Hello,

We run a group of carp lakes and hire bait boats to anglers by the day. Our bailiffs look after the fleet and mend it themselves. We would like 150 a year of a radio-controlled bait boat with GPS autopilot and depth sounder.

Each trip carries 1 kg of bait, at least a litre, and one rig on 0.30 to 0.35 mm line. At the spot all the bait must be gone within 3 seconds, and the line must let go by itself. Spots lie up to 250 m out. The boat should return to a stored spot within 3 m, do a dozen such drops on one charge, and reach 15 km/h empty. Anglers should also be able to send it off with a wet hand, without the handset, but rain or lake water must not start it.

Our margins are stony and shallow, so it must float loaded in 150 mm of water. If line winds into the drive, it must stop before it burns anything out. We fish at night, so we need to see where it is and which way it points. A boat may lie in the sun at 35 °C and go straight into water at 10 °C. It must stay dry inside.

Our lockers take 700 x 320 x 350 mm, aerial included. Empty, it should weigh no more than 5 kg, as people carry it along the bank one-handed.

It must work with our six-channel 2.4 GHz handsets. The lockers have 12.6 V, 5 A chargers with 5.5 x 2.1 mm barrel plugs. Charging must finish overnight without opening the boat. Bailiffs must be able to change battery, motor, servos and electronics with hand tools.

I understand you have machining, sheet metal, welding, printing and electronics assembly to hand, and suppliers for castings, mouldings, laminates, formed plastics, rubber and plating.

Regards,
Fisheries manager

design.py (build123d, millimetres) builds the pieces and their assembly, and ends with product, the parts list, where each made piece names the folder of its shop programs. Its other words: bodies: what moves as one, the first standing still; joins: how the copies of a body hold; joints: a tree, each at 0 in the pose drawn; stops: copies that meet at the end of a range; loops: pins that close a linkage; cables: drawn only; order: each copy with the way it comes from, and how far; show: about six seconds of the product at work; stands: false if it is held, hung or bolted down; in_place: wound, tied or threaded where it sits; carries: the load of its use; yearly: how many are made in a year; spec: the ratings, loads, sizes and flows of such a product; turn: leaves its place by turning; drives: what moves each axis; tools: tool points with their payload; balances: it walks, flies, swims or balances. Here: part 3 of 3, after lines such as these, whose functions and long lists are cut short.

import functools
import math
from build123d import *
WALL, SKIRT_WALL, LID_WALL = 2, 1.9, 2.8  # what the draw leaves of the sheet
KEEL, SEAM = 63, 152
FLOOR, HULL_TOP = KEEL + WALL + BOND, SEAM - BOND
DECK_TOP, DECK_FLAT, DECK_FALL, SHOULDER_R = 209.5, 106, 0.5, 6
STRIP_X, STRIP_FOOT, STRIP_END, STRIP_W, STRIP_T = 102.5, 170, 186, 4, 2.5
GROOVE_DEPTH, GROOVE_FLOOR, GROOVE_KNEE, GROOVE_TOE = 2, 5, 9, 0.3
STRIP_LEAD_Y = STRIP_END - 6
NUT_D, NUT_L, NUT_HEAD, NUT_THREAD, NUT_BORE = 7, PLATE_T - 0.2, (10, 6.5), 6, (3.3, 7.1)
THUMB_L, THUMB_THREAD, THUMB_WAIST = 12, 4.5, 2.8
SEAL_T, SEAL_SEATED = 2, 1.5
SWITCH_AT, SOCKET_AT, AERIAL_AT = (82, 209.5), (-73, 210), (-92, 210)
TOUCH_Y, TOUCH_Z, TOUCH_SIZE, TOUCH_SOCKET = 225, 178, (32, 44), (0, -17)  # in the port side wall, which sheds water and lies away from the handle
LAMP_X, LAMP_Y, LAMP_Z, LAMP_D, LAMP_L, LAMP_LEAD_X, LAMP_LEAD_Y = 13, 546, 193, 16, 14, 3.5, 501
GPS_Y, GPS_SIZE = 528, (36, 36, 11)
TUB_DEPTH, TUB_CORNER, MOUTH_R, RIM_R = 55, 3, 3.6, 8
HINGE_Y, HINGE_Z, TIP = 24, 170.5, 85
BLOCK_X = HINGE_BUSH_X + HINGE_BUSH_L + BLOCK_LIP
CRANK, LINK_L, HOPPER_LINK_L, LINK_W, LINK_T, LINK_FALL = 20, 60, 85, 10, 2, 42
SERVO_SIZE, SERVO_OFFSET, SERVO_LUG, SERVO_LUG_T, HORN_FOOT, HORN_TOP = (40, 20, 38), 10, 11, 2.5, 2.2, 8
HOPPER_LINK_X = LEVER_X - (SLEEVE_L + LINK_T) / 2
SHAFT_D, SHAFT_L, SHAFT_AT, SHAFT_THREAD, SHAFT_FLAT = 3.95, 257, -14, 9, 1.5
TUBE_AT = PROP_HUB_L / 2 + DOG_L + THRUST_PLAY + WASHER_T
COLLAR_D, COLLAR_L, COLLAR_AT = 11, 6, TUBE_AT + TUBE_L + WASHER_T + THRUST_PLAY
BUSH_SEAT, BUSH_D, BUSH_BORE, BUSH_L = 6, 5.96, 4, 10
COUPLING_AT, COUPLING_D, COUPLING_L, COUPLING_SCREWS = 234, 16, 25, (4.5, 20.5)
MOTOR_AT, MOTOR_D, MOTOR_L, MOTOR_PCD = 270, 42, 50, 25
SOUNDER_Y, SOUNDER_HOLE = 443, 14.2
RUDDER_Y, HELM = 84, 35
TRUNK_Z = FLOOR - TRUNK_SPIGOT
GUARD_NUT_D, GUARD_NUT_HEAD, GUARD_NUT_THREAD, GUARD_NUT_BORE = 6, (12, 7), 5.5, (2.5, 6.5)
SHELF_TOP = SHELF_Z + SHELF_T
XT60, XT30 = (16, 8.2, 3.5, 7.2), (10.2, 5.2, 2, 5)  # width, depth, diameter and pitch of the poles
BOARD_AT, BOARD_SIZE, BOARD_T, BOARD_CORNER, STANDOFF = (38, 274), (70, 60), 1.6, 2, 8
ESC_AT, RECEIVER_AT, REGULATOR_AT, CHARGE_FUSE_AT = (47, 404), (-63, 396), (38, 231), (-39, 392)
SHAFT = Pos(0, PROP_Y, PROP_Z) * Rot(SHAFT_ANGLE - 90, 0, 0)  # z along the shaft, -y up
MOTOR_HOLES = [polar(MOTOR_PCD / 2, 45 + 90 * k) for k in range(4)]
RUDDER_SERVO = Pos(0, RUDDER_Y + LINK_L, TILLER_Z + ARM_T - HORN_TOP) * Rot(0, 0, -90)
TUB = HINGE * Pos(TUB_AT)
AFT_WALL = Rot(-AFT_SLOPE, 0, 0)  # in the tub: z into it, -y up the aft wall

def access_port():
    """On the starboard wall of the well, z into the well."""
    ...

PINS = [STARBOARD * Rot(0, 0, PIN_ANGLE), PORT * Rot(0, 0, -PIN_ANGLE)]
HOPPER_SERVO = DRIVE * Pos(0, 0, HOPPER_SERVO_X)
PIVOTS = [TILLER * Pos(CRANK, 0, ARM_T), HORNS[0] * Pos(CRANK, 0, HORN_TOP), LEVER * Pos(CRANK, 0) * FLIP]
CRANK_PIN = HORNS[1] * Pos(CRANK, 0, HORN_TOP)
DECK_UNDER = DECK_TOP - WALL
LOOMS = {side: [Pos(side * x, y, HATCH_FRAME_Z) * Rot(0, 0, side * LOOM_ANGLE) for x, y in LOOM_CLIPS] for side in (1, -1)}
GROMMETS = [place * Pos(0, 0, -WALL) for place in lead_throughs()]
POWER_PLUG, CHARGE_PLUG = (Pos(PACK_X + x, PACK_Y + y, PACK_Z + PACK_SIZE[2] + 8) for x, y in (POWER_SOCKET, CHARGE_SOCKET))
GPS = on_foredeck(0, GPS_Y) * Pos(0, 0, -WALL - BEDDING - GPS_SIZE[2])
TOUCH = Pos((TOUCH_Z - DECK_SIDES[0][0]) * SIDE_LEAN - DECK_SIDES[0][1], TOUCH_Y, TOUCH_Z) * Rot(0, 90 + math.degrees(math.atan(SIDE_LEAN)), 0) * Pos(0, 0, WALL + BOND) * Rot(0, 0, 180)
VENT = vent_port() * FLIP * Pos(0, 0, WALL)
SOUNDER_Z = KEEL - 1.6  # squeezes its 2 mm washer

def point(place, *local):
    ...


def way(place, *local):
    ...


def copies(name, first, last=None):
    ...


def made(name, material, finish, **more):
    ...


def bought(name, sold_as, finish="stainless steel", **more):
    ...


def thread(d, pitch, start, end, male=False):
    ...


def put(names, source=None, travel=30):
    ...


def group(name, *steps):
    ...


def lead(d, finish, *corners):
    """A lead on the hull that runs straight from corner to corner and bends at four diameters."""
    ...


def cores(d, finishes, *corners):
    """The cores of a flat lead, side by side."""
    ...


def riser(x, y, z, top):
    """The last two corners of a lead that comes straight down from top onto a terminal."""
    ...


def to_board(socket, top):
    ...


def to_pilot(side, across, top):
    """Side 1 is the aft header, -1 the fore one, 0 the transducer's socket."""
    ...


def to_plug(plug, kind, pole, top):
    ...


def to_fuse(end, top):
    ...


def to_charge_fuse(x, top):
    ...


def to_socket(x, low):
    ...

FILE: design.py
def through_clips(side, across, down):
    """Two corners, aft and forward of one side's loom clips."""
    return [point(clip, across, beyond, -down) for clip, beyond in zip(LOOMS[side], (-16, 16))]


def to_switch(y, low):
    return riser(SWITCH_AT[0], SWITCH_AT[1] + y, DECK_UNDER - 29, low)


def to_controller(x, y, top):
    return riser(ESC_AT[0] + x, ESC_AT[1] + y, SHELF_TOP + 12, top)


UP, DOWN, ACROSS, BACK_ACROSS = [0, 0, 1], [0, 0, -1], [1, 0, 0], [-1, 0, 0]
AHEAD, ASTERN, SHAFT_UP = way(SHAFT, 0, 0, 1), way(SHAFT, 0, 0, -1), way(SHAFT, 0, -1, 0)
OFF_WALL = way(TUB * AFT_WALL, 0, 0, 1)
SHELL, PRINTED, ORANGE = "#262b34 plastic", "#1c1c1e plastic", "#f8520a plastic"
RED, BLACK, SIGNAL = "red rubber", "black rubber", "white rubber"
PAIR, THREE_CORE = [RED, BLACK], [SIGNAL, RED, BLACK]
MOTOR = "brushless outrunner motor 4250, 800 KV, 12.6 V 55 A"
RUDDER_DRIVE, HOPPER_DRIVE = (f"waterproof metal-geared servo {kg} kg cm at 7.4 V 3 A, 25T" for kg in (20, 30))
CHARGE_INLET = "sealed DC socket 5.5 x 2.1, 12.6 V 8 A, IP67, M8 bush, with tethered rubber cap"
SPLINE_THREAD = [thread(3, 0.5, (0, 0, 6), (0, 0, -1))]

product = {
    "name": "GPS autopilot bait boat",
    "yearly": 150,
    "balances": True,  # it floats
    "stands": False,
    "pieces": {
        **made("Hull", "ABS", SHELL),
        **made("Deck", "HIPS", SHELL),
        **made("Hatch lid", "HIPS", SHELL),
        **made("Hopper", "ABS", SHELL),
        **made("Line clip", "PETG", ORANGE),
        **made("Rudder blade", "PETG", ORANGE),
        **made("Hopper cradle", "PETG", PRINTED),
        **made("Lamp visor", "ASA", SHELL),
        **made("Skeg", "ASA", PRINTED),
        **made("Stern bed", "ASA", PRINTED),
        **made("Keel bed", "ASA", PRINTED),
        **made("Servo hanger", "ASA", PRINTED),
        **made("Hinge block", "ASA", PRINTED),
        **made("Servo carrier", "ASA", PRINTED),
        **made("Battery tray", "ASA", PRINTED),
        **made("Shelf", "ABS", "#8a8d90 plastic"),
        **made("Frame", "ABS", "#8a8d90 plastic"),
        **made("Hatch gasket", "foam", "black foam"),
        **made("Hatch frame", "aluminium 5052-H32", "aluminium"),
        **made("Service cover", "ABS", SHELL),
        **made("Service gasket", "foam", "black foam"),
        **made("Service frame", "ABS", "#8a8d90 plastic"),
        **made("Hatch nut", "brass C360", "brass", threads=[thread(4, 0.7, (0, 0, NUT_L), (0, 0, NUT_L - NUT_THREAD))]),
        **made("Guard nut", "brass C360", "brass", threads=[thread(3, 0.5, (0, 0, FLOOR - KEEL), (0, 0, FLOOR - KEEL - GUARD_NUT_THREAD))]),
        **made("Handle plate", "aluminium 5052-H32", "aluminium"),
        **made("Handle", "aluminium 5052-H32", "black anodised aluminium"),
        **made("Motor bracket", "aluminium 6061-T6", "aluminium"),
        **made("Motor bed", "aluminium 6061-T6", "black anodised aluminium"),
        **made("Tiller", "aluminium 6061-T6", "aluminium"),
        **made("Hopper lever", "aluminium 6061-T6", "aluminium"),
        **made("Link", "stainless steel 304", "stainless steel"),
        **made("Hopper link", "stainless steel 304", "stainless steel"),
        **made("Guard", "stainless steel 304", "stainless steel"),
        **made("Propeller shaft", "stainless steel 303", "stainless steel", threads=[thread(4, 0.7, (0, 0, 0), (0, 0, SHAFT_THREAD), male=True)]),
        **made("Rudder stock", "stainless steel 420", "stainless steel"),
        **made("Hinge pin", "stainless steel 303", "stainless steel"),
        **made("Stern tube", "brass C360", "brass"),
        **made("Rudder tube", "brass C360", "brass"),
        **made("Shaft bush", "brass C360", "brass"),
        **made("Hinge bush", "brass C360", "brass"),
        **made("Pivot sleeve", "brass C360", "brass"),
        **made("Crank pin", "brass C360", "brass"),
        **made("Drive dog", "brass C360", "brass"),
        **made("Grease port", "brass C360", "brass"),
        **made("Thrust washer", "PTFE", "white plastic"),
        **made("Power board", "FR4", "green plastic"),
        **made("Touch board", "FR4", "green plastic"),

        **bought("Motor stator", MOTOR, "black anodised aluminium", grams=125, threads=[thread(3, 0.5, (x, y, 0), (x, y, 6)) for x, y in MOTOR_HOLES]),
        **bought("Motor rotor", MOTOR, "aluminium", grams=85),
        **bought("Coupling", "flexible shaft coupling 16 x 25, bores 4 and 5", "red anodised aluminium", material="aluminium", grams=12,
                 threads=[thread(3, 0.5, (0, -COUPLING_D / 2, z), (0, -2, z)) for z in COUPLING_SCREWS]),
        **bought("Shaft collar", "shaft collar 4 x 11 x 6, tapped M3", material="stainless steel", threads=[thread(3, 0.5, (0, -COLLAR_D / 2, COLLAR_L / 2), (0, -2, COLLAR_L / 2))]),
        **bought("Propeller", "boat propeller 47 mm, 3 blades, pitch 45, bore 4 with dog slot", "#4a505a plastic", material="PA6-GF30", grams=3),
        **bought("Rudder servo", RUDDER_DRIVE, "#b02020 plastic", grams=56),
        **bought("Rudder servo output", RUDDER_DRIVE, "brass", grams=4, threads=SPLINE_THREAD),
        **bought("Hopper servo", HOPPER_DRIVE, "#2040a0 plastic", grams=62),
        **bought("Hopper servo output", HOPPER_DRIVE, "brass", grams=4, threads=SPLINE_THREAD),
        **bought("Servo horn", "aluminium horn 25T, M3 at 20 mm", "red anodised aluminium", material="aluminium", grams=3, threads=[thread(3, 0.5, (CRANK, 0, HORN_TOP), (CRANK, 0, HORN_TOP - 4))]),
        **bought("Battery pack", "Li-ion battery pack 3S6P 18650, 12.6 V 18 Ah 60 A, with protection board and thermistor, XT60 socket and XT30 charge socket", "#1560d0 plastic", grams=900),
        **bought("Battery plug", "XT60 plug 60 A", "yellow plastic", grams=4),
        **bought("Charge plug", "XT30 plug 15 A", "yellow plastic", grams=1),
        **bought("Battery strap", "hook-and-loop strap 20 wide, in two halves of 230", "black fabric", material="fabric", grams=5),
        **bought("Motor controller", "brushless speed controller, 32 bit, 12.6 V 60 A, reversing, with heat sink", "black anodised aluminium", grams=70),
        **bought("Autopilot", "GPS autopilot and depth sounder unit 7.4 V 0.3 A, with gyro, buzzer and 5 V sensor outputs", "black anodised aluminium", grams=95),
        **bought("Receiver", "six-channel radio receiver 2.4 GHz with telemetry, 7.4 V 0.1 A", "black plastic", grams=15),
        **bought("Regulator", "switching regulator 12 V to 7.4 V 8 A", "#303840 plastic", grams=20),
        **bought("GPS module", "GPS and compass module 5 V 0.05 A", "black plastic", grams=22),
        **bought("Depth transducer", "through-hull depth transducer 200 kHz, M14 x 1 stem", "black plastic", grams=30, threads=[thread(14, 1, (0, 0, 2), (0, 0, 18), male=True)]),
        **bought("Transducer seal", "rubber washer 14 x 26 x 2", "black rubber", material="rubber EPDM"),
        **bought("Transducer nut", "panel nut M14 x 1", "black plastic", material="PA6", threads=[thread(14, 1, (0, 0, 0), (0, 0, 4))]),
        **bought("Main fuse", "MIDI fuse 60 A 32 V in a covered holder", "black plastic", grams=30),
        **bought("Charge fuse", "mini blade fuse 7.5 A 32 V in a sealed in-line holder", "black plastic", grams=8),
        **bought("Main switch", "sealed toggle switch 12 V 60 A, M12 bush", "black plastic", grams=35, threads=[thread(12, 0.75, (0, 0, 0), (0, 0, 11), male=True)]),
        **bought("Switch seal", "rubber washer 12 x 16 x 2", "black rubber", material="rubber EPDM"),
        **bought("Aerial seal", "rubber washer 6.35 x 11 x 2", "black rubber", material="rubber EPDM"),
        **bought("Grommet", "rubber lead-through bush for a 4 mm hole, bore 2.6", "black rubber", material="rubber EPDM"),
        **bought("Loom clip", "self-adhesive cable clip 11 x 12", "black plastic", material="PA6"),
        **bought("Switch nut", "panel nut M12 x 0.75", threads=[thread(12, 0.75, (0, 0, 0), (0, 0, 4))]),
        **bought("Charge socket", CHARGE_INLET, "black plastic", grams=4, threads=[thread(8, 1, (0, 0, 0), (0, 0, -8), male=True)]),
        **bought("Socket cap", CHARGE_INLET, "black rubber", material="rubber EPDM"),
        **bought("Access plug", "blind grommet for a 10 mm hole in a wall of 1.5 to 2", "black rubber", material="rubber EPDM"),
        **bought("Vent", "self-adhesive membrane vent 19 mm, IP67, 2 litres of air a minute at 70 mbar", "black plastic", grams=0.1),
        **bought("Gasket spacer", "nylon spacer 4.3 x 8 x 2.5", "black plastic", material="PA6"),
        **bought("Socket nut", "panel nut M8 x 1", threads=[thread(8, 1, (0, 0, 0), (0, 0, 2))]),

        **bought("Aerial", "whip aerial 2.4 GHz on an SMA bulkhead", "black plastic", grams=12, threads=[thread(6.35, 0.706, (0, 0, 0), (0, 0, -9), male=True)]),
        **bought("Aerial nut", "SMA nut 1/4-36", "brass", threads=[thread(6.35, 0.706, (0, 0, 0), (0, 0, 2))]),
        **bought("Headlight", "sealed white LED lamp 16 mm, 12 V 1.5 W", "#f4f4ea plastic", grams=6),
        **bought("Marker strip", "red LED strip 4 mm, sealed, self-adhesive, 12 V 1 W", "#ff3a28 plastic", grams=4),
        **bought("Hopper rest", "FOOT 10x4.5", "black rubber"),
        **bought("Rudder seal", "ORING 3.8x1.25", "black rubber", material="rubber NBR"),
        **bought("Hinge seal", "ORING 7.5x1.5", "black rubber", material="rubber NBR"),
        **bought("Hinge washer", "NYLON M8", "black plastic"),
        **bought("Thumb screw", "captive knurled thumb screw M4 x 12, thread 4.5 long, waist 2.8, stainless",
                 threads=[thread(4, 0.7, (0, 0, THUMB_THREAD - THUMB_L), (0, 0, -THUMB_L), male=True)]),
        **bought("Standoff", "hexagon standoff M3 x 8, tapped through", "brass", material="brass", threads=[thread(3, 0.5, (0, 0, 0), (0, 0, STANDOFF))]),
        **bought("Handle washer", "NYLON M5", "black plastic"),
        **bought("Grease plug", "ISO4762 M4x6"),
        **bought("Grease plug washer", "NYLON M4", "white plastic"),
        **bought("Propeller nut", "ISO10511 M4"),
        **bought("Dog set screw", "ISO4026 M3x4"),
        **bought("Collar set screw", "ISO4026 M3x4"),
        **bought("Coupling set screw", "ISO4026 M3x6"),
        **bought("Tiller set screw", "ISO4026 M3x5"),
        **bought("Motor screw", "ISO4762 M3x12"),
        **bought("Bracket screw", "ISO4762 M4x16"),
        **bought("Carrier screw", "ISO4762 M3x12"),
        **bought("Cradle screw", "ISO4762 M3x10"),
        **bought("Guard screw", "ISO7380 M3x6"),
        **bought("Hopper screw", "low-head screw M3 x 8, domed head 6.5 x 1, stainless", threads=[thread(3, 0.5, (0, 0, 0), (0, 0, -8), male=True)]),
        **bought("Pivot screw", "ISO7380 M3x8"),
        **bought("Lug screw", "ISO7380 M3x6"),
        **bought("Horn screw", "ISO7380 M3x6"),
        **bought("Board screw", "ISO7380 M3x6"),
        **bought("Cover screw", "ISO7380 M4x12"),
        **bought("Handle screw", "ISO7380 M5x16"),
        **bought("Servo screw", "TAPPING 2.9x9.5"),
        **bought("Shelf screw", "TAPPING 2.9x9.5"),
        **bought("Clip screw", "TAPPING 2.2x6.5"),
        **bought("Standoff screw", "ISO7380 M3x6"),
        **bought("Carrier insert", "INSERT M3x4", "brass"),
        **bought("Cradle insert", "INSERT M3x4", "brass"),
    },
    "bodies": {
        "hull": ["Hull-1"],
        # The coupling gives a little, so rotor and shaft are not quite one body
        "propeller": ["Propeller shaft-1", "Propeller-1", "Propeller nut-1", "Drive dog-1", "Dog set screw-1", "Shaft collar-1", "Collar set screw-1", "Coupling-1", *copies("Coupling set screw", 2), "Motor rotor-1"],
        "rudder": ["Rudder stock-1", "Rudder blade-1", "Tiller-1", "Tiller set screw-1", "Pivot sleeve-1", "Pivot screw-1"],
        "rudder link": ["Link-1"],
        "rudder horn": ["Rudder servo output-1", "Servo horn-1", "Horn screw-1", "Pivot sleeve-2", "Pivot screw-2"],
        "hopper": ["Hopper-1", "Line clip-1", "Hopper cradle-1", "Hopper lever-1", "Pivot sleeve-3", "Pivot screw-3", *copies("Cradle screw", 4),
                   *(copy for name in ("Clip screw", "Hopper screw", "Cradle insert", "Hinge pin") for copy in copies(name, 2))],
        "hopper link": ["Hopper link-1"],
        "hopper horn": ["Hopper servo output-1", "Servo horn-2", "Horn screw-2", "Crank pin-1", "Pivot screw-4"],
    },
    # Set screws, pivot screws and the standoffs' lower screws get thread locker; horn, motor, bracket, guard and cradle screws and those in inserts have a nylon patch.
    # Motor and bracket are seated on heat paste: about 0.65 K/W from the stator to the lake, and under 50 K of rise at the rated 75 W of loss.
    "joins": [
        # Methacrylate adhesive; the beads that it leaves along the seams are not drawn
        *[[copy, "Hull-1", "glue"] for copy in ("Deck-1", "Stern bed-1", "Keel bed-1", "Motor bed-1", "Skeg-1", "Rudder tube-1", *copies("Frame", 2), *copies("Guard nut", 4))],
        *[[copy, "Stern bed-1", "glue"] for copy in copies("Guard nut", 4)],
        *[[copy, "Deck-1", "glue"] for copy in ("Servo hanger-1", "Hinge block-1", "Hatch frame-1", "Service frame-1", "Handle plate-1", "Lamp visor-1")],
        *[[copy, "Shelf-1", "glue"] for copy in (*copies("Battery tray", 2), *copies("Frame", 2))],
        *[[copy, "Service frame-1", "glue"] for copy in copies("Hatch nut", 8)],
        *[[copy, "Hatch frame-1", "glue"] for copy in copies("Hatch nut", 9, 17)],
        # Epoxy. The stern tube is bedded on a 4 mm bar from a dummy motor bracket, and its slot in the hull is filled
        ["Stern tube-1", "Keel bed-1", "glue"], ["Stern tube-1", "Hull-1", "glue"], ["Stern tube-1", "Skeg-1", "glue"], ["Rudder tube-1", "Stern bed-1", "glue"],
        ["Rudder blade-1", "Rudder stock-1", "glue"],
        *[[copy, "Deck-1", "glue"] for copy in copies("Gasket spacer", 17)],
        # Soft solder, then retaining compound
        ["Grease port-1", "Stern tube-1", "solder"],
        *[[copy, "Stern tube-1", "glue"] for copy in copies("Shaft bush", 2)],
        *[[copy, "Rudder tube-1", "glue"] for copy in copies("Shaft bush", 3, 4)],
        # Sealant, which also pots the leads in the grommets and is not drawn
        *[[copy, "Lamp visor-1", "glue"] for copy in copies("Headlight", 2)],
        *[[copy, "Deck-1", "glue"] for copy in copies("Grommet", 4)],
        # Both hinge bushes are bedded in sealant on one 8 mm bar, and can be drawn out again into the well
        ["Hinge bush-1", "Servo hanger-1", "glue"], ["Hinge bush-2", "Hinge block-1", "glue"],
        ["Access plug-1", "Deck-1", "snap"],
        # Adhesive backs and foam tape, which peel off for a change
        *[[copy, "Deck-1", "glue"] for copy in ("Hatch gasket-1", "Service gasket-1", "Touch board-1", "GPS module-1", "Vent-1", *copies("Marker strip", 2))],
        *[[copy, "Shelf-1", "glue"] for copy in ("Motor controller-1", "Receiver-1", "Regulator-1", "Charge fuse-1")],
        *[[copy, "Service cover-1", "glue"] for copy in copies("Hopper rest", 2)],
        *[[copy, "Hatch frame-1", "glue"] for copy in copies("Loom clip", 4)],
        # The inserts are knurled and melted in
        *[[copy, "Servo hanger-1", "press"] for copy in copies("Carrier insert", 2)],
        *[[copy, "Hopper cradle-1", "press"] for copy in copies("Cradle insert", 2)],
        # The plugs hold by their two sprung poles and pull off by hand; each half of the strap stays on its tray, and they close by hook and loop
        ["Battery plug-1", "Battery pack-1", "press"], ["Charge plug-1", "Battery pack-1", "press"],
        *[["Battery strap-1", copy, "tie"] for copy in ("Battery pack-1", *copies("Battery tray", 2))],
    ],
    "joints": [
        {"name": "propeller", "type": "hinge", "on": "hull", "moves": "propeller", "at": point(SHAFT, 0, 0, TUBE_AT + BUSH_L / 2), "axis": AHEAD},
        {"name": "rudder", "type": "hinge", "on": "hull", "moves": "rudder", "at": [0, RUDDER_Y, TRUNK_Z + BUSH_L / 2], "axis": UP, "range": [-HELM, HELM]},
        {"name": "rudder servo", "type": "hinge", "on": "hull", "moves": "rudder horn", "at": point(RUDDER_SERVO, 0, 0, 0), "axis": UP},
        {"name": "rudder link", "type": "hinge", "on": "rudder", "moves": "rudder link", "at": point(PIVOTS[0], 0, 0, 1), "axis": UP},
        {"name": "hopper", "type": "hinge", "on": "hull", "moves": "hopper", "at": [BLOCK_X - 5, HINGE_Y, HINGE_Z], "axis": ACROSS, "range": [-TIP, 0]},
        {"name": "hopper servo", "type": "hinge", "on": "hull", "moves": "hopper horn", "at": point(HOPPER_SERVO, 0, 0, 0), "axis": ACROSS},
        {"name": "hopper link", "type": "hinge", "on": "hopper", "moves": "hopper link", "at": point(PIVOTS[2], 0, 0, 1), "axis": ACROSS},
    ],
    "loops": [
        {"between": ["rudder link", "rudder horn"], "at": point(PIVOTS[1], 0, 0, 1), "axis": UP},
        {"between": ["hopper link", "hopper horn"], "at": point(CRANK_PIN, 0, 0, 1), "axis": ACROSS},
    ],
    "stops": [{"joint": "hopper", "at": -TIP, "between": ["Hopper-1", "Hopper rest-1"]}],
    # Each servo turns its axis one to one through a parallelogram; rated is half of its stall torque.
    "drives": [
        {"joint": "propeller", "by": ["Motor stator-1", "Motor rotor-1"], "rated": 0.45, "peak": 0.65, "speed": 54000},  # 9000 rpm x 45 mm, less slip: 19 km/h
        {"joint": "rudder", "by": ["Rudder servo-1", "Rudder servo output-1"], "rated": 1.0, "peak": 2.0, "speed": 375},
        {"joint": "hopper", "by": ["Hopper servo-1", "Hopper servo output-1"], "rated": 1.45, "peak": 2.9, "speed": 60},
    ],
    "tools": [{"on": "Hopper-1", "at": point(TUB, 0, 48, TUB_DEPTH / 2), "payload_kg": 1}],
    "carries": [{"on": ["Hopper-1"], "newtons": 10}],
    "spec": {"grams": 3600, "volts": 12.6},
    # Rails:
    #   12.6 V 60 A: one pack, main fuse, main switch (the only stop: it cuts every drive), power board, shunts, motor controller.
    #   12.6 V 7.5 A: capped charge socket on deck, through its own fuse and thin-walled leads of 0.75 mm2 to the pack's charge socket; the charger gives 5 A.
    #   12.6 V 7.5 A: blade fuse in a holder on the power board, for the regulator and the board's own 5 V.
    #   12.6 V 0.75 A: resetting fuse on the power board, for the lights alone.
    #   7.4 V 8 A: regulator, for the autopilot and through it both servos (3 A each) and the receiver.
    #   5 V 0.2 A: autopilot, for GPS and touch board; it drives the transducer itself.
    # Motor: three phases from the controller, sensorless; its throttle passes from the autopilot through the power board, which cuts it on a current rise.
    # Servos: three-wire leads to the autopilot, with their own potentiometers. No axis has a brake.
    # Touch start: the autopilot heeds it only while the transducer has an echo, so only afloat; water or a palm on the key's guard ring blocks it.
    # Compass: every lead that carries the motor's current lies against its return, and each pair is sleeved; the sleeves are not drawn
    # The deck is wired before it is bonded. Its leads hang free and are plugged in afterwards, in sight, under the open hatch.
    # Leads end in XT60, JST, servo and bullet plugs or in ring lugs, of which only the pack's plugs are drawn
    "cables": [
        # Pack, fuse and board, all abaft the pack: minus follows plus past the fuse, and the switch's two leads run out and back together
        lead(4.4, RED, *to_plug(POWER_PLUG, XT60, -1, 206)[::-1], *to_fuse(-1, 206)),
        lead(4.4, BLACK, *to_plug(POWER_PLUG, XT60, 1, 206)[::-1], (-42, 293, 206), (-42, 293, 146), (20, 294, 146), *to_board("battery -", 146)),
        lead(4.4, RED, *to_fuse(1, 141)[::-1], (20, 299, 141), (100, 296, 141), *to_switch(10, 148)),
        lead(4.4, RED, *to_switch(-10, 144)[::-1], (100, 296, 136), *to_board("battery +", 136)),
        # Controller and motor: one pair round the starboard end of the pack
        lead(4.4, RED, *to_board("motor +", 123)[::-1], (86, 306, 123), (86, 362, 125), *to_controller(8, -24, 125)),
        lead(4.4, BLACK, *to_board("motor -", 128)[::-1], (40, 294, 128), (86, 306, 128), (86, 362, 130), *to_controller(2, -22, 130)),
        *[lead(3.5, BLACK, *to_controller(9 * k, 24, 145 + 4 * k)[::-1], point(SHAFT, 5 * k, -52 - 4 * k, MOTOR_AT + 7), point(SHAFT, 5 * k, -23, MOTOR_AT + 7)) for k in (-1, 0, 1)],
        *cores(1.1, [SIGNAL, BLACK], *to_board("throttle", 162)[::-1], (70, 302, 162), (70, 368, 162), *to_controller(-11, -24, 162)),
        # Charging, round the port end of the pack
        lead(2, RED, *to_plug(CHARGE_PLUG, XT30, 1, 198)[::-1], *to_charge_fuse(8, 198)),
        lead(2, RED, *to_charge_fuse(-8, 160)[::-1], (-82, 372, 160), (-84, 290, 160), *to_socket(-2, 178)),
        lead(2, BLACK, *to_plug(CHARGE_PLUG, XT30, -1, 196)[::-1], (-40, 378, 196), (-44, 380, 163), (-80, 370, 163), (-82, 290, 163), *to_socket(2, 181)),
        # Regulator, autopilot, servos and sensors; the transducer's and the aerial's leads are coaxial
        *cores(1.8, PAIR, *to_board("regulator", 124)[::-1], *riser(REGULATOR_AT[0] + 14, REGULATOR_AT[1], SHELF_TOP + 11, 124)),
        *cores(1.8, PAIR, *riser(REGULATOR_AT[0] - 16, REGULATOR_AT[1], SHELF_TOP + 11, 156)[::-1], *to_pilot(-1, 17, 156)),
        *cores(1.1, THREE_CORE, point(RUDDER_SERVO, -10, 0, -30), point(RUDDER_SERVO, -32, 0, -30), (-22, 214, 152), *to_pilot(1, -2, 152)),
        *cores(1.1, THREE_CORE, *[point(HOPPER_SERVO, x, 0, z) for x, z in ((-10, -32), (-20, -32), (-20, -50), (95, -50))], (-6, 212, 158), *to_pilot(1, 6, 158)),
        *cores(1.1, [SIGNAL] * 3 + [BLACK], *to_pilot(1, 16, 150)[::-1], *to_board("pilot", 150)),
        *cores(1.1, THREE_CORE, *riser(RECEIVER_AT[0], RECEIVER_AT[1] - 14, SHELF_TOP + 18, 132)[::-1], (-82, 366, 132), (-80, 304, 152), *to_pilot(-1, -17, 152)),
        *cores(1.1, [SIGNAL, *THREE_CORE], point(GPS, 0, -GPS_SIZE[1] / 2, 4), point(GPS, 0, -26, 4), (-20, 486, 178), (-40, 456, 190), *through_clips(-1, 0, 7.8)[::-1], (-90, 294, 198), (-70, 294, 168), *to_pilot(-1, -8, 168)),
        *cores(1.1, THREE_CORE, point(TOUCH, *TOUCH_SOCKET, BOARD_T), point(TOUCH, *TOUCH_SOCKET, 24), *to_pilot(1, -14, 166)),
        lead(4, BLACK, *riser(0, SOUNDER_Y, SOUNDER_Z + 18, 150)[::-1], (-46, 444, 186), *through_clips(-1, 2, 11.2)[::-1], (-72, 284, 186), *to_pilot(0, 0, 180)),
        lead(2, BLACK, *riser(*AERIAL_AT, DECK_TOP + SEAL_SEATED - 9, 184)[::-1], (-96, 286, 184), *through_clips(-1, -3, 11.5), (-60, 432, 170), *riser(RECEIVER_AT[0], RECEIVER_AT[1] + 14, SHELF_TOP + 13, 150)),
        # Lights
        *[core for k, side in ((2, 1), (3, -1)) for core in cores(
            1, PAIR, *to_board("headlights", 176 + side)[::-1], (88, 288, 186 + side), *through_clips(1, 0, 9 - side), (36, 462, 188 + side),
            point(GROMMETS[k], 0, 0, -8), point(GROMMETS[k], 0, 0, WALL + 3), (side * LAMP_X, LAMP_Y - LAMP_L, LAMP_Z))],
        *cores(1.2, PAIR, *riser(STRIP_X, STRIP_LEAD_Y, DECK_TOP - GROOVE_DEPTH, 132)[::-1], *to_board("starboard strip", 132)),
        *cores(1.2, PAIR, *riser(-STRIP_X, STRIP_LEAD_Y, DECK_TOP - GROOVE_DEPTH, 140)[::-1], (30, 204, 140), *to_board("port strip", 140)),
    ],
    "order": [
        put("Hull-1"),
        put(["Motor bed-1", *copies("Guard nut", 4)], UP, 100),
        group("rudder tube", put("Rudder tube-1"), put("Shaft bush-3", DOWN), put("Shaft bush-4", UP)),
        put("@rudder tube", UP, 100),
        put(["Stern bed-1", "Keel bed-1"], UP, 100),
        group("stern tube", put("Stern tube-1"), put("Grease port-1", AHEAD), put("Shaft bush-1", ASTERN), put("Shaft bush-2", AHEAD), put("Grease plug washer-1", SHAFT_UP), put("Grease plug-1", SHAFT_UP)),
        {"put": ["@stern tube"], "path": [way(SHAFT, 0, 0, 195), [0, 0, 100]]},
        {"put": ["Skeg-1"], "path": [way(SHAFT, 0, 0, -160), [0, 0, -30]]},
        group("transducer", put("Depth transducer-1"), put("Transducer seal-1", UP)),
        put("@transducer", DOWN),
        put("Transducer nut-1", UP, 100),
        group("shaft", put("Propeller shaft-1"), put("Drive dog-1", ASTERN, 40), put("Dog set screw-1", SHAFT_UP), put("Propeller-1", ASTERN), put("Propeller nut-1", ASTERN), put("Thrust washer-1", AHEAD, 240)),
        put("@shaft", ASTERN, 260),
        *[{"put": [copy], "path": [way(SHAFT, 0, 0, 25), [0, 0, 100]]} for copy in ("Thrust washer-2", "Shaft collar-1")],
        put("Collar set screw-1", SHAFT_UP, 80),
        group("motor", put(["Motor stator-1", "Motor rotor-1"]), put("Motor bracket-1", ASTERN), put(copies("Motor screw", 4), ASTERN, 15), put("Coupling-1", ASTERN), put("Coupling set screw-2", SHAFT_UP)),
        {"put": ["@motor"], "path": [way(SHAFT, 0, 0, 11), [0, 0, 100]]},
        put([*copies("Bracket screw", 2), "Coupling set screw-1"], SHAFT_UP, 100),
        group("rudder", put("Rudder stock-1"), put("Rudder blade-1", DOWN, 40)),
        put("@rudder", DOWN, 90),
        put("Rudder seal-1", UP), put("Thrust washer-3", UP), put("Tiller-1", UP),
        {"put": ["Tiller set screw-1"], "path": [[10, 0, 0], [0, 0, 30]]},
        put(["Rudder servo-1", "Rudder servo output-1"], UP, 70),
        put(copies("Servo screw", 4), UP, 50),
        put("Servo horn-1", UP), put("Horn screw-1", UP), put("Link-1", UP), put(copies("Pivot sleeve", 2), UP), put(copies("Pivot screw", 2), UP),
        put("Guard-1", DOWN, 70),
        put(copies("Guard screw", 4), DOWN, 70),
        group("shelf", put("Shelf-1"), put(copies("Frame", 2), DOWN),
              put([*copies("Battery tray", 2), *copies("Standoff", 8), "Motor controller-1", "Receiver-1", "Regulator-1", "Charge fuse-1"], UP),
              put(copies("Standoff screw", 8), DOWN),
              {"put": ["Battery strap-1"], "in_place": "threaded"}),
        put("@shelf", UP, 100),
        put(copies("Shelf screw", 4), UP, 70),
        group("hanger", put("Servo hanger-1"), put(copies("Carrier insert", 2), UP)),
        group("cradle", put("Hopper cradle-1"), put(copies("Cradle insert", 2), OFF_WALL)),
        group("hatch frame", put("Hatch frame-1"), put([*copies("Hatch nut", 9, 17), *copies("Loom clip", 4)], DOWN)),
        group("service frame", put("Service frame-1"), put(copies("Hatch nut", 8), DOWN)),
        group("service cover", put("Service cover-1"), put(copies("Hopper rest", 2), UP)),
        group("lamps", put("Lamp visor-1"), put(copies("Headlight", 2), [0, 1, 0])),
        group("deck", put("Deck-1"),
              put("@service frame", DOWN), put("@hatch frame", DOWN, 90),
              put(copies("Grommet", 2), DOWN, 70), put(copies("Grommet", 3, 4), way(GROMMETS[2], 0, 0, -1), 50),
              {"put": ["@hanger"], "path": [[6, 0, 0], [0, 0, -90]]},
              {"put": ["Hinge block-1"], "path": [[-6, 0, 0], [0, 0, -50]]},
              *[{"put": [f"Hinge bush-{k}"], "path": [[-side * 20, 0, 0], [0, 0, 60]]} for k, side in ((1, 1), (2, -1))],
              {"put": ["Vent-1"], "path": [way(VENT, 0, 0, 10), [0, 0, -60]]},
              put(["Handle plate-1", "Main switch-1", "GPS module-1"], DOWN, 90),
              {"put": ["Touch board-1"], "path": [way(TOUCH, 0, 0, 10), [0, 0, -60]]},
              put(["Hatch gasket-1", "Service gasket-1", *copies("Handle washer", 2), "Switch seal-1", "Aerial seal-1"], UP, 70),
              put(["Handle-1", "Switch nut-1", "Aerial-1", *copies("Gasket spacer", 17)], UP, 70),
              put(["Charge socket-1", "Socket cap-1"], UP),
              put("@lamps", UP),
              put(copies("Marker strip", 2), [0, -0.7, 0.7]),
              put([*copies("Handle screw", 2), "Aerial nut-1", "Socket nut-1"], DOWN, 70)),
        put("@deck", UP, 70),
        # What goes inside from here on passes the two openings of the bonded deck, and comes out the same way
        {"put": ["Hopper lever-1"], "path": [[0, 22, 4], [0, 0, -58], [-60, 0, 0], [0, 35, 0], [0, 0, 110]]},
        *[{"put": [f"{name}-{k}"], "path": [[-side * 40, 0, 0], [0, 0, 60]]} for k, side in ((1, 1), (2, -1)) for name in ("Hinge pin", "Hinge seal", "Hinge washer")],
        {"put": ["Hopper link-1"], "turn": {"at": [HOPPER_LINK_X, 115, 275], "axis": ACROSS, "angle": LINK_FALL}, "path": [[0, 0, -22], [-52, 0, 0], [0, -37, 0], [0, 0, 110]]},
        put("Pivot sleeve-3", BACK_ACROSS, 40), put("Pivot screw-3", BACK_ACROSS, 40), put("Access plug-1", way(access_port(), 0, 0, 1)),
        group("hopper servo", put("Servo carrier-1"), put(["Hopper servo-1", "Hopper servo output-1"], BACK_ACROSS, 40), put(copies("Servo screw", 5, 8), BACK_ACROSS, 40),
              put("Servo horn-2", ACROSS), put(["Horn screw-2", "Crank pin-1"], ACROSS), put("Pivot screw-4", ACROSS)),
        {"put": ["@hopper servo"], "path": [[-35.3, 0, 0], [0, 0, 120]]},
        put(copies("Carrier screw", 2), UP, 120),
        put("@cradle", OFF_WALL, 70),
        put(copies("Cradle screw", 4), way(PINS[0], 1, 0, 0), 70),
        {"put": ["Autopilot-1"], "path": [[0, 0, 30], [10, 32, 0], [0, 0, 110]]},
        {"put": ["Power board-1"], "path": [[0, 0, 50], [-10, 10, 0], [0, 0, 90]]},
        put("Main fuse-1", UP, 130),
        put([*copies("Board screw", 4), *copies("Lug screw", 4)], UP, 130),
        group("hopper", put("Hopper-1"), put("Line clip-1", way(TUB, 0, 0, 1)), put(copies("Clip screw", 2), way(TUB, 0, 0, -1))),
        put("@hopper", OFF_WALL, 60),
        put(copies("Hopper screw", 2), OFF_WALL),
        put("@service cover", UP, 200), put(copies("Cover screw", 8), UP, 200),
        put("Battery pack-1", UP, 140),  # between the open halves of the strap
        put(["Battery plug-1", "Charge plug-1"], UP, 60),
        put("Hatch lid-1", UP), put(copies("Thumb screw", 9), UP),
    ],
    "show": [
        {"move": {"hopper": -TIP}, "seconds": 1.3},
        {"light": True, "move": {"propeller": 720, "rudder": HELM}, "seconds": 1, "steady": True},
        {"move": {"propeller": 1800, "rudder": -HELM}, "seconds": 1.4, "steady": True},
        {"move": {"propeller": 2520, "rudder": 0}, "seconds": 1, "steady": True},
        {"move": {"hopper": 0}, "seconds": 1.5},
    ],
}
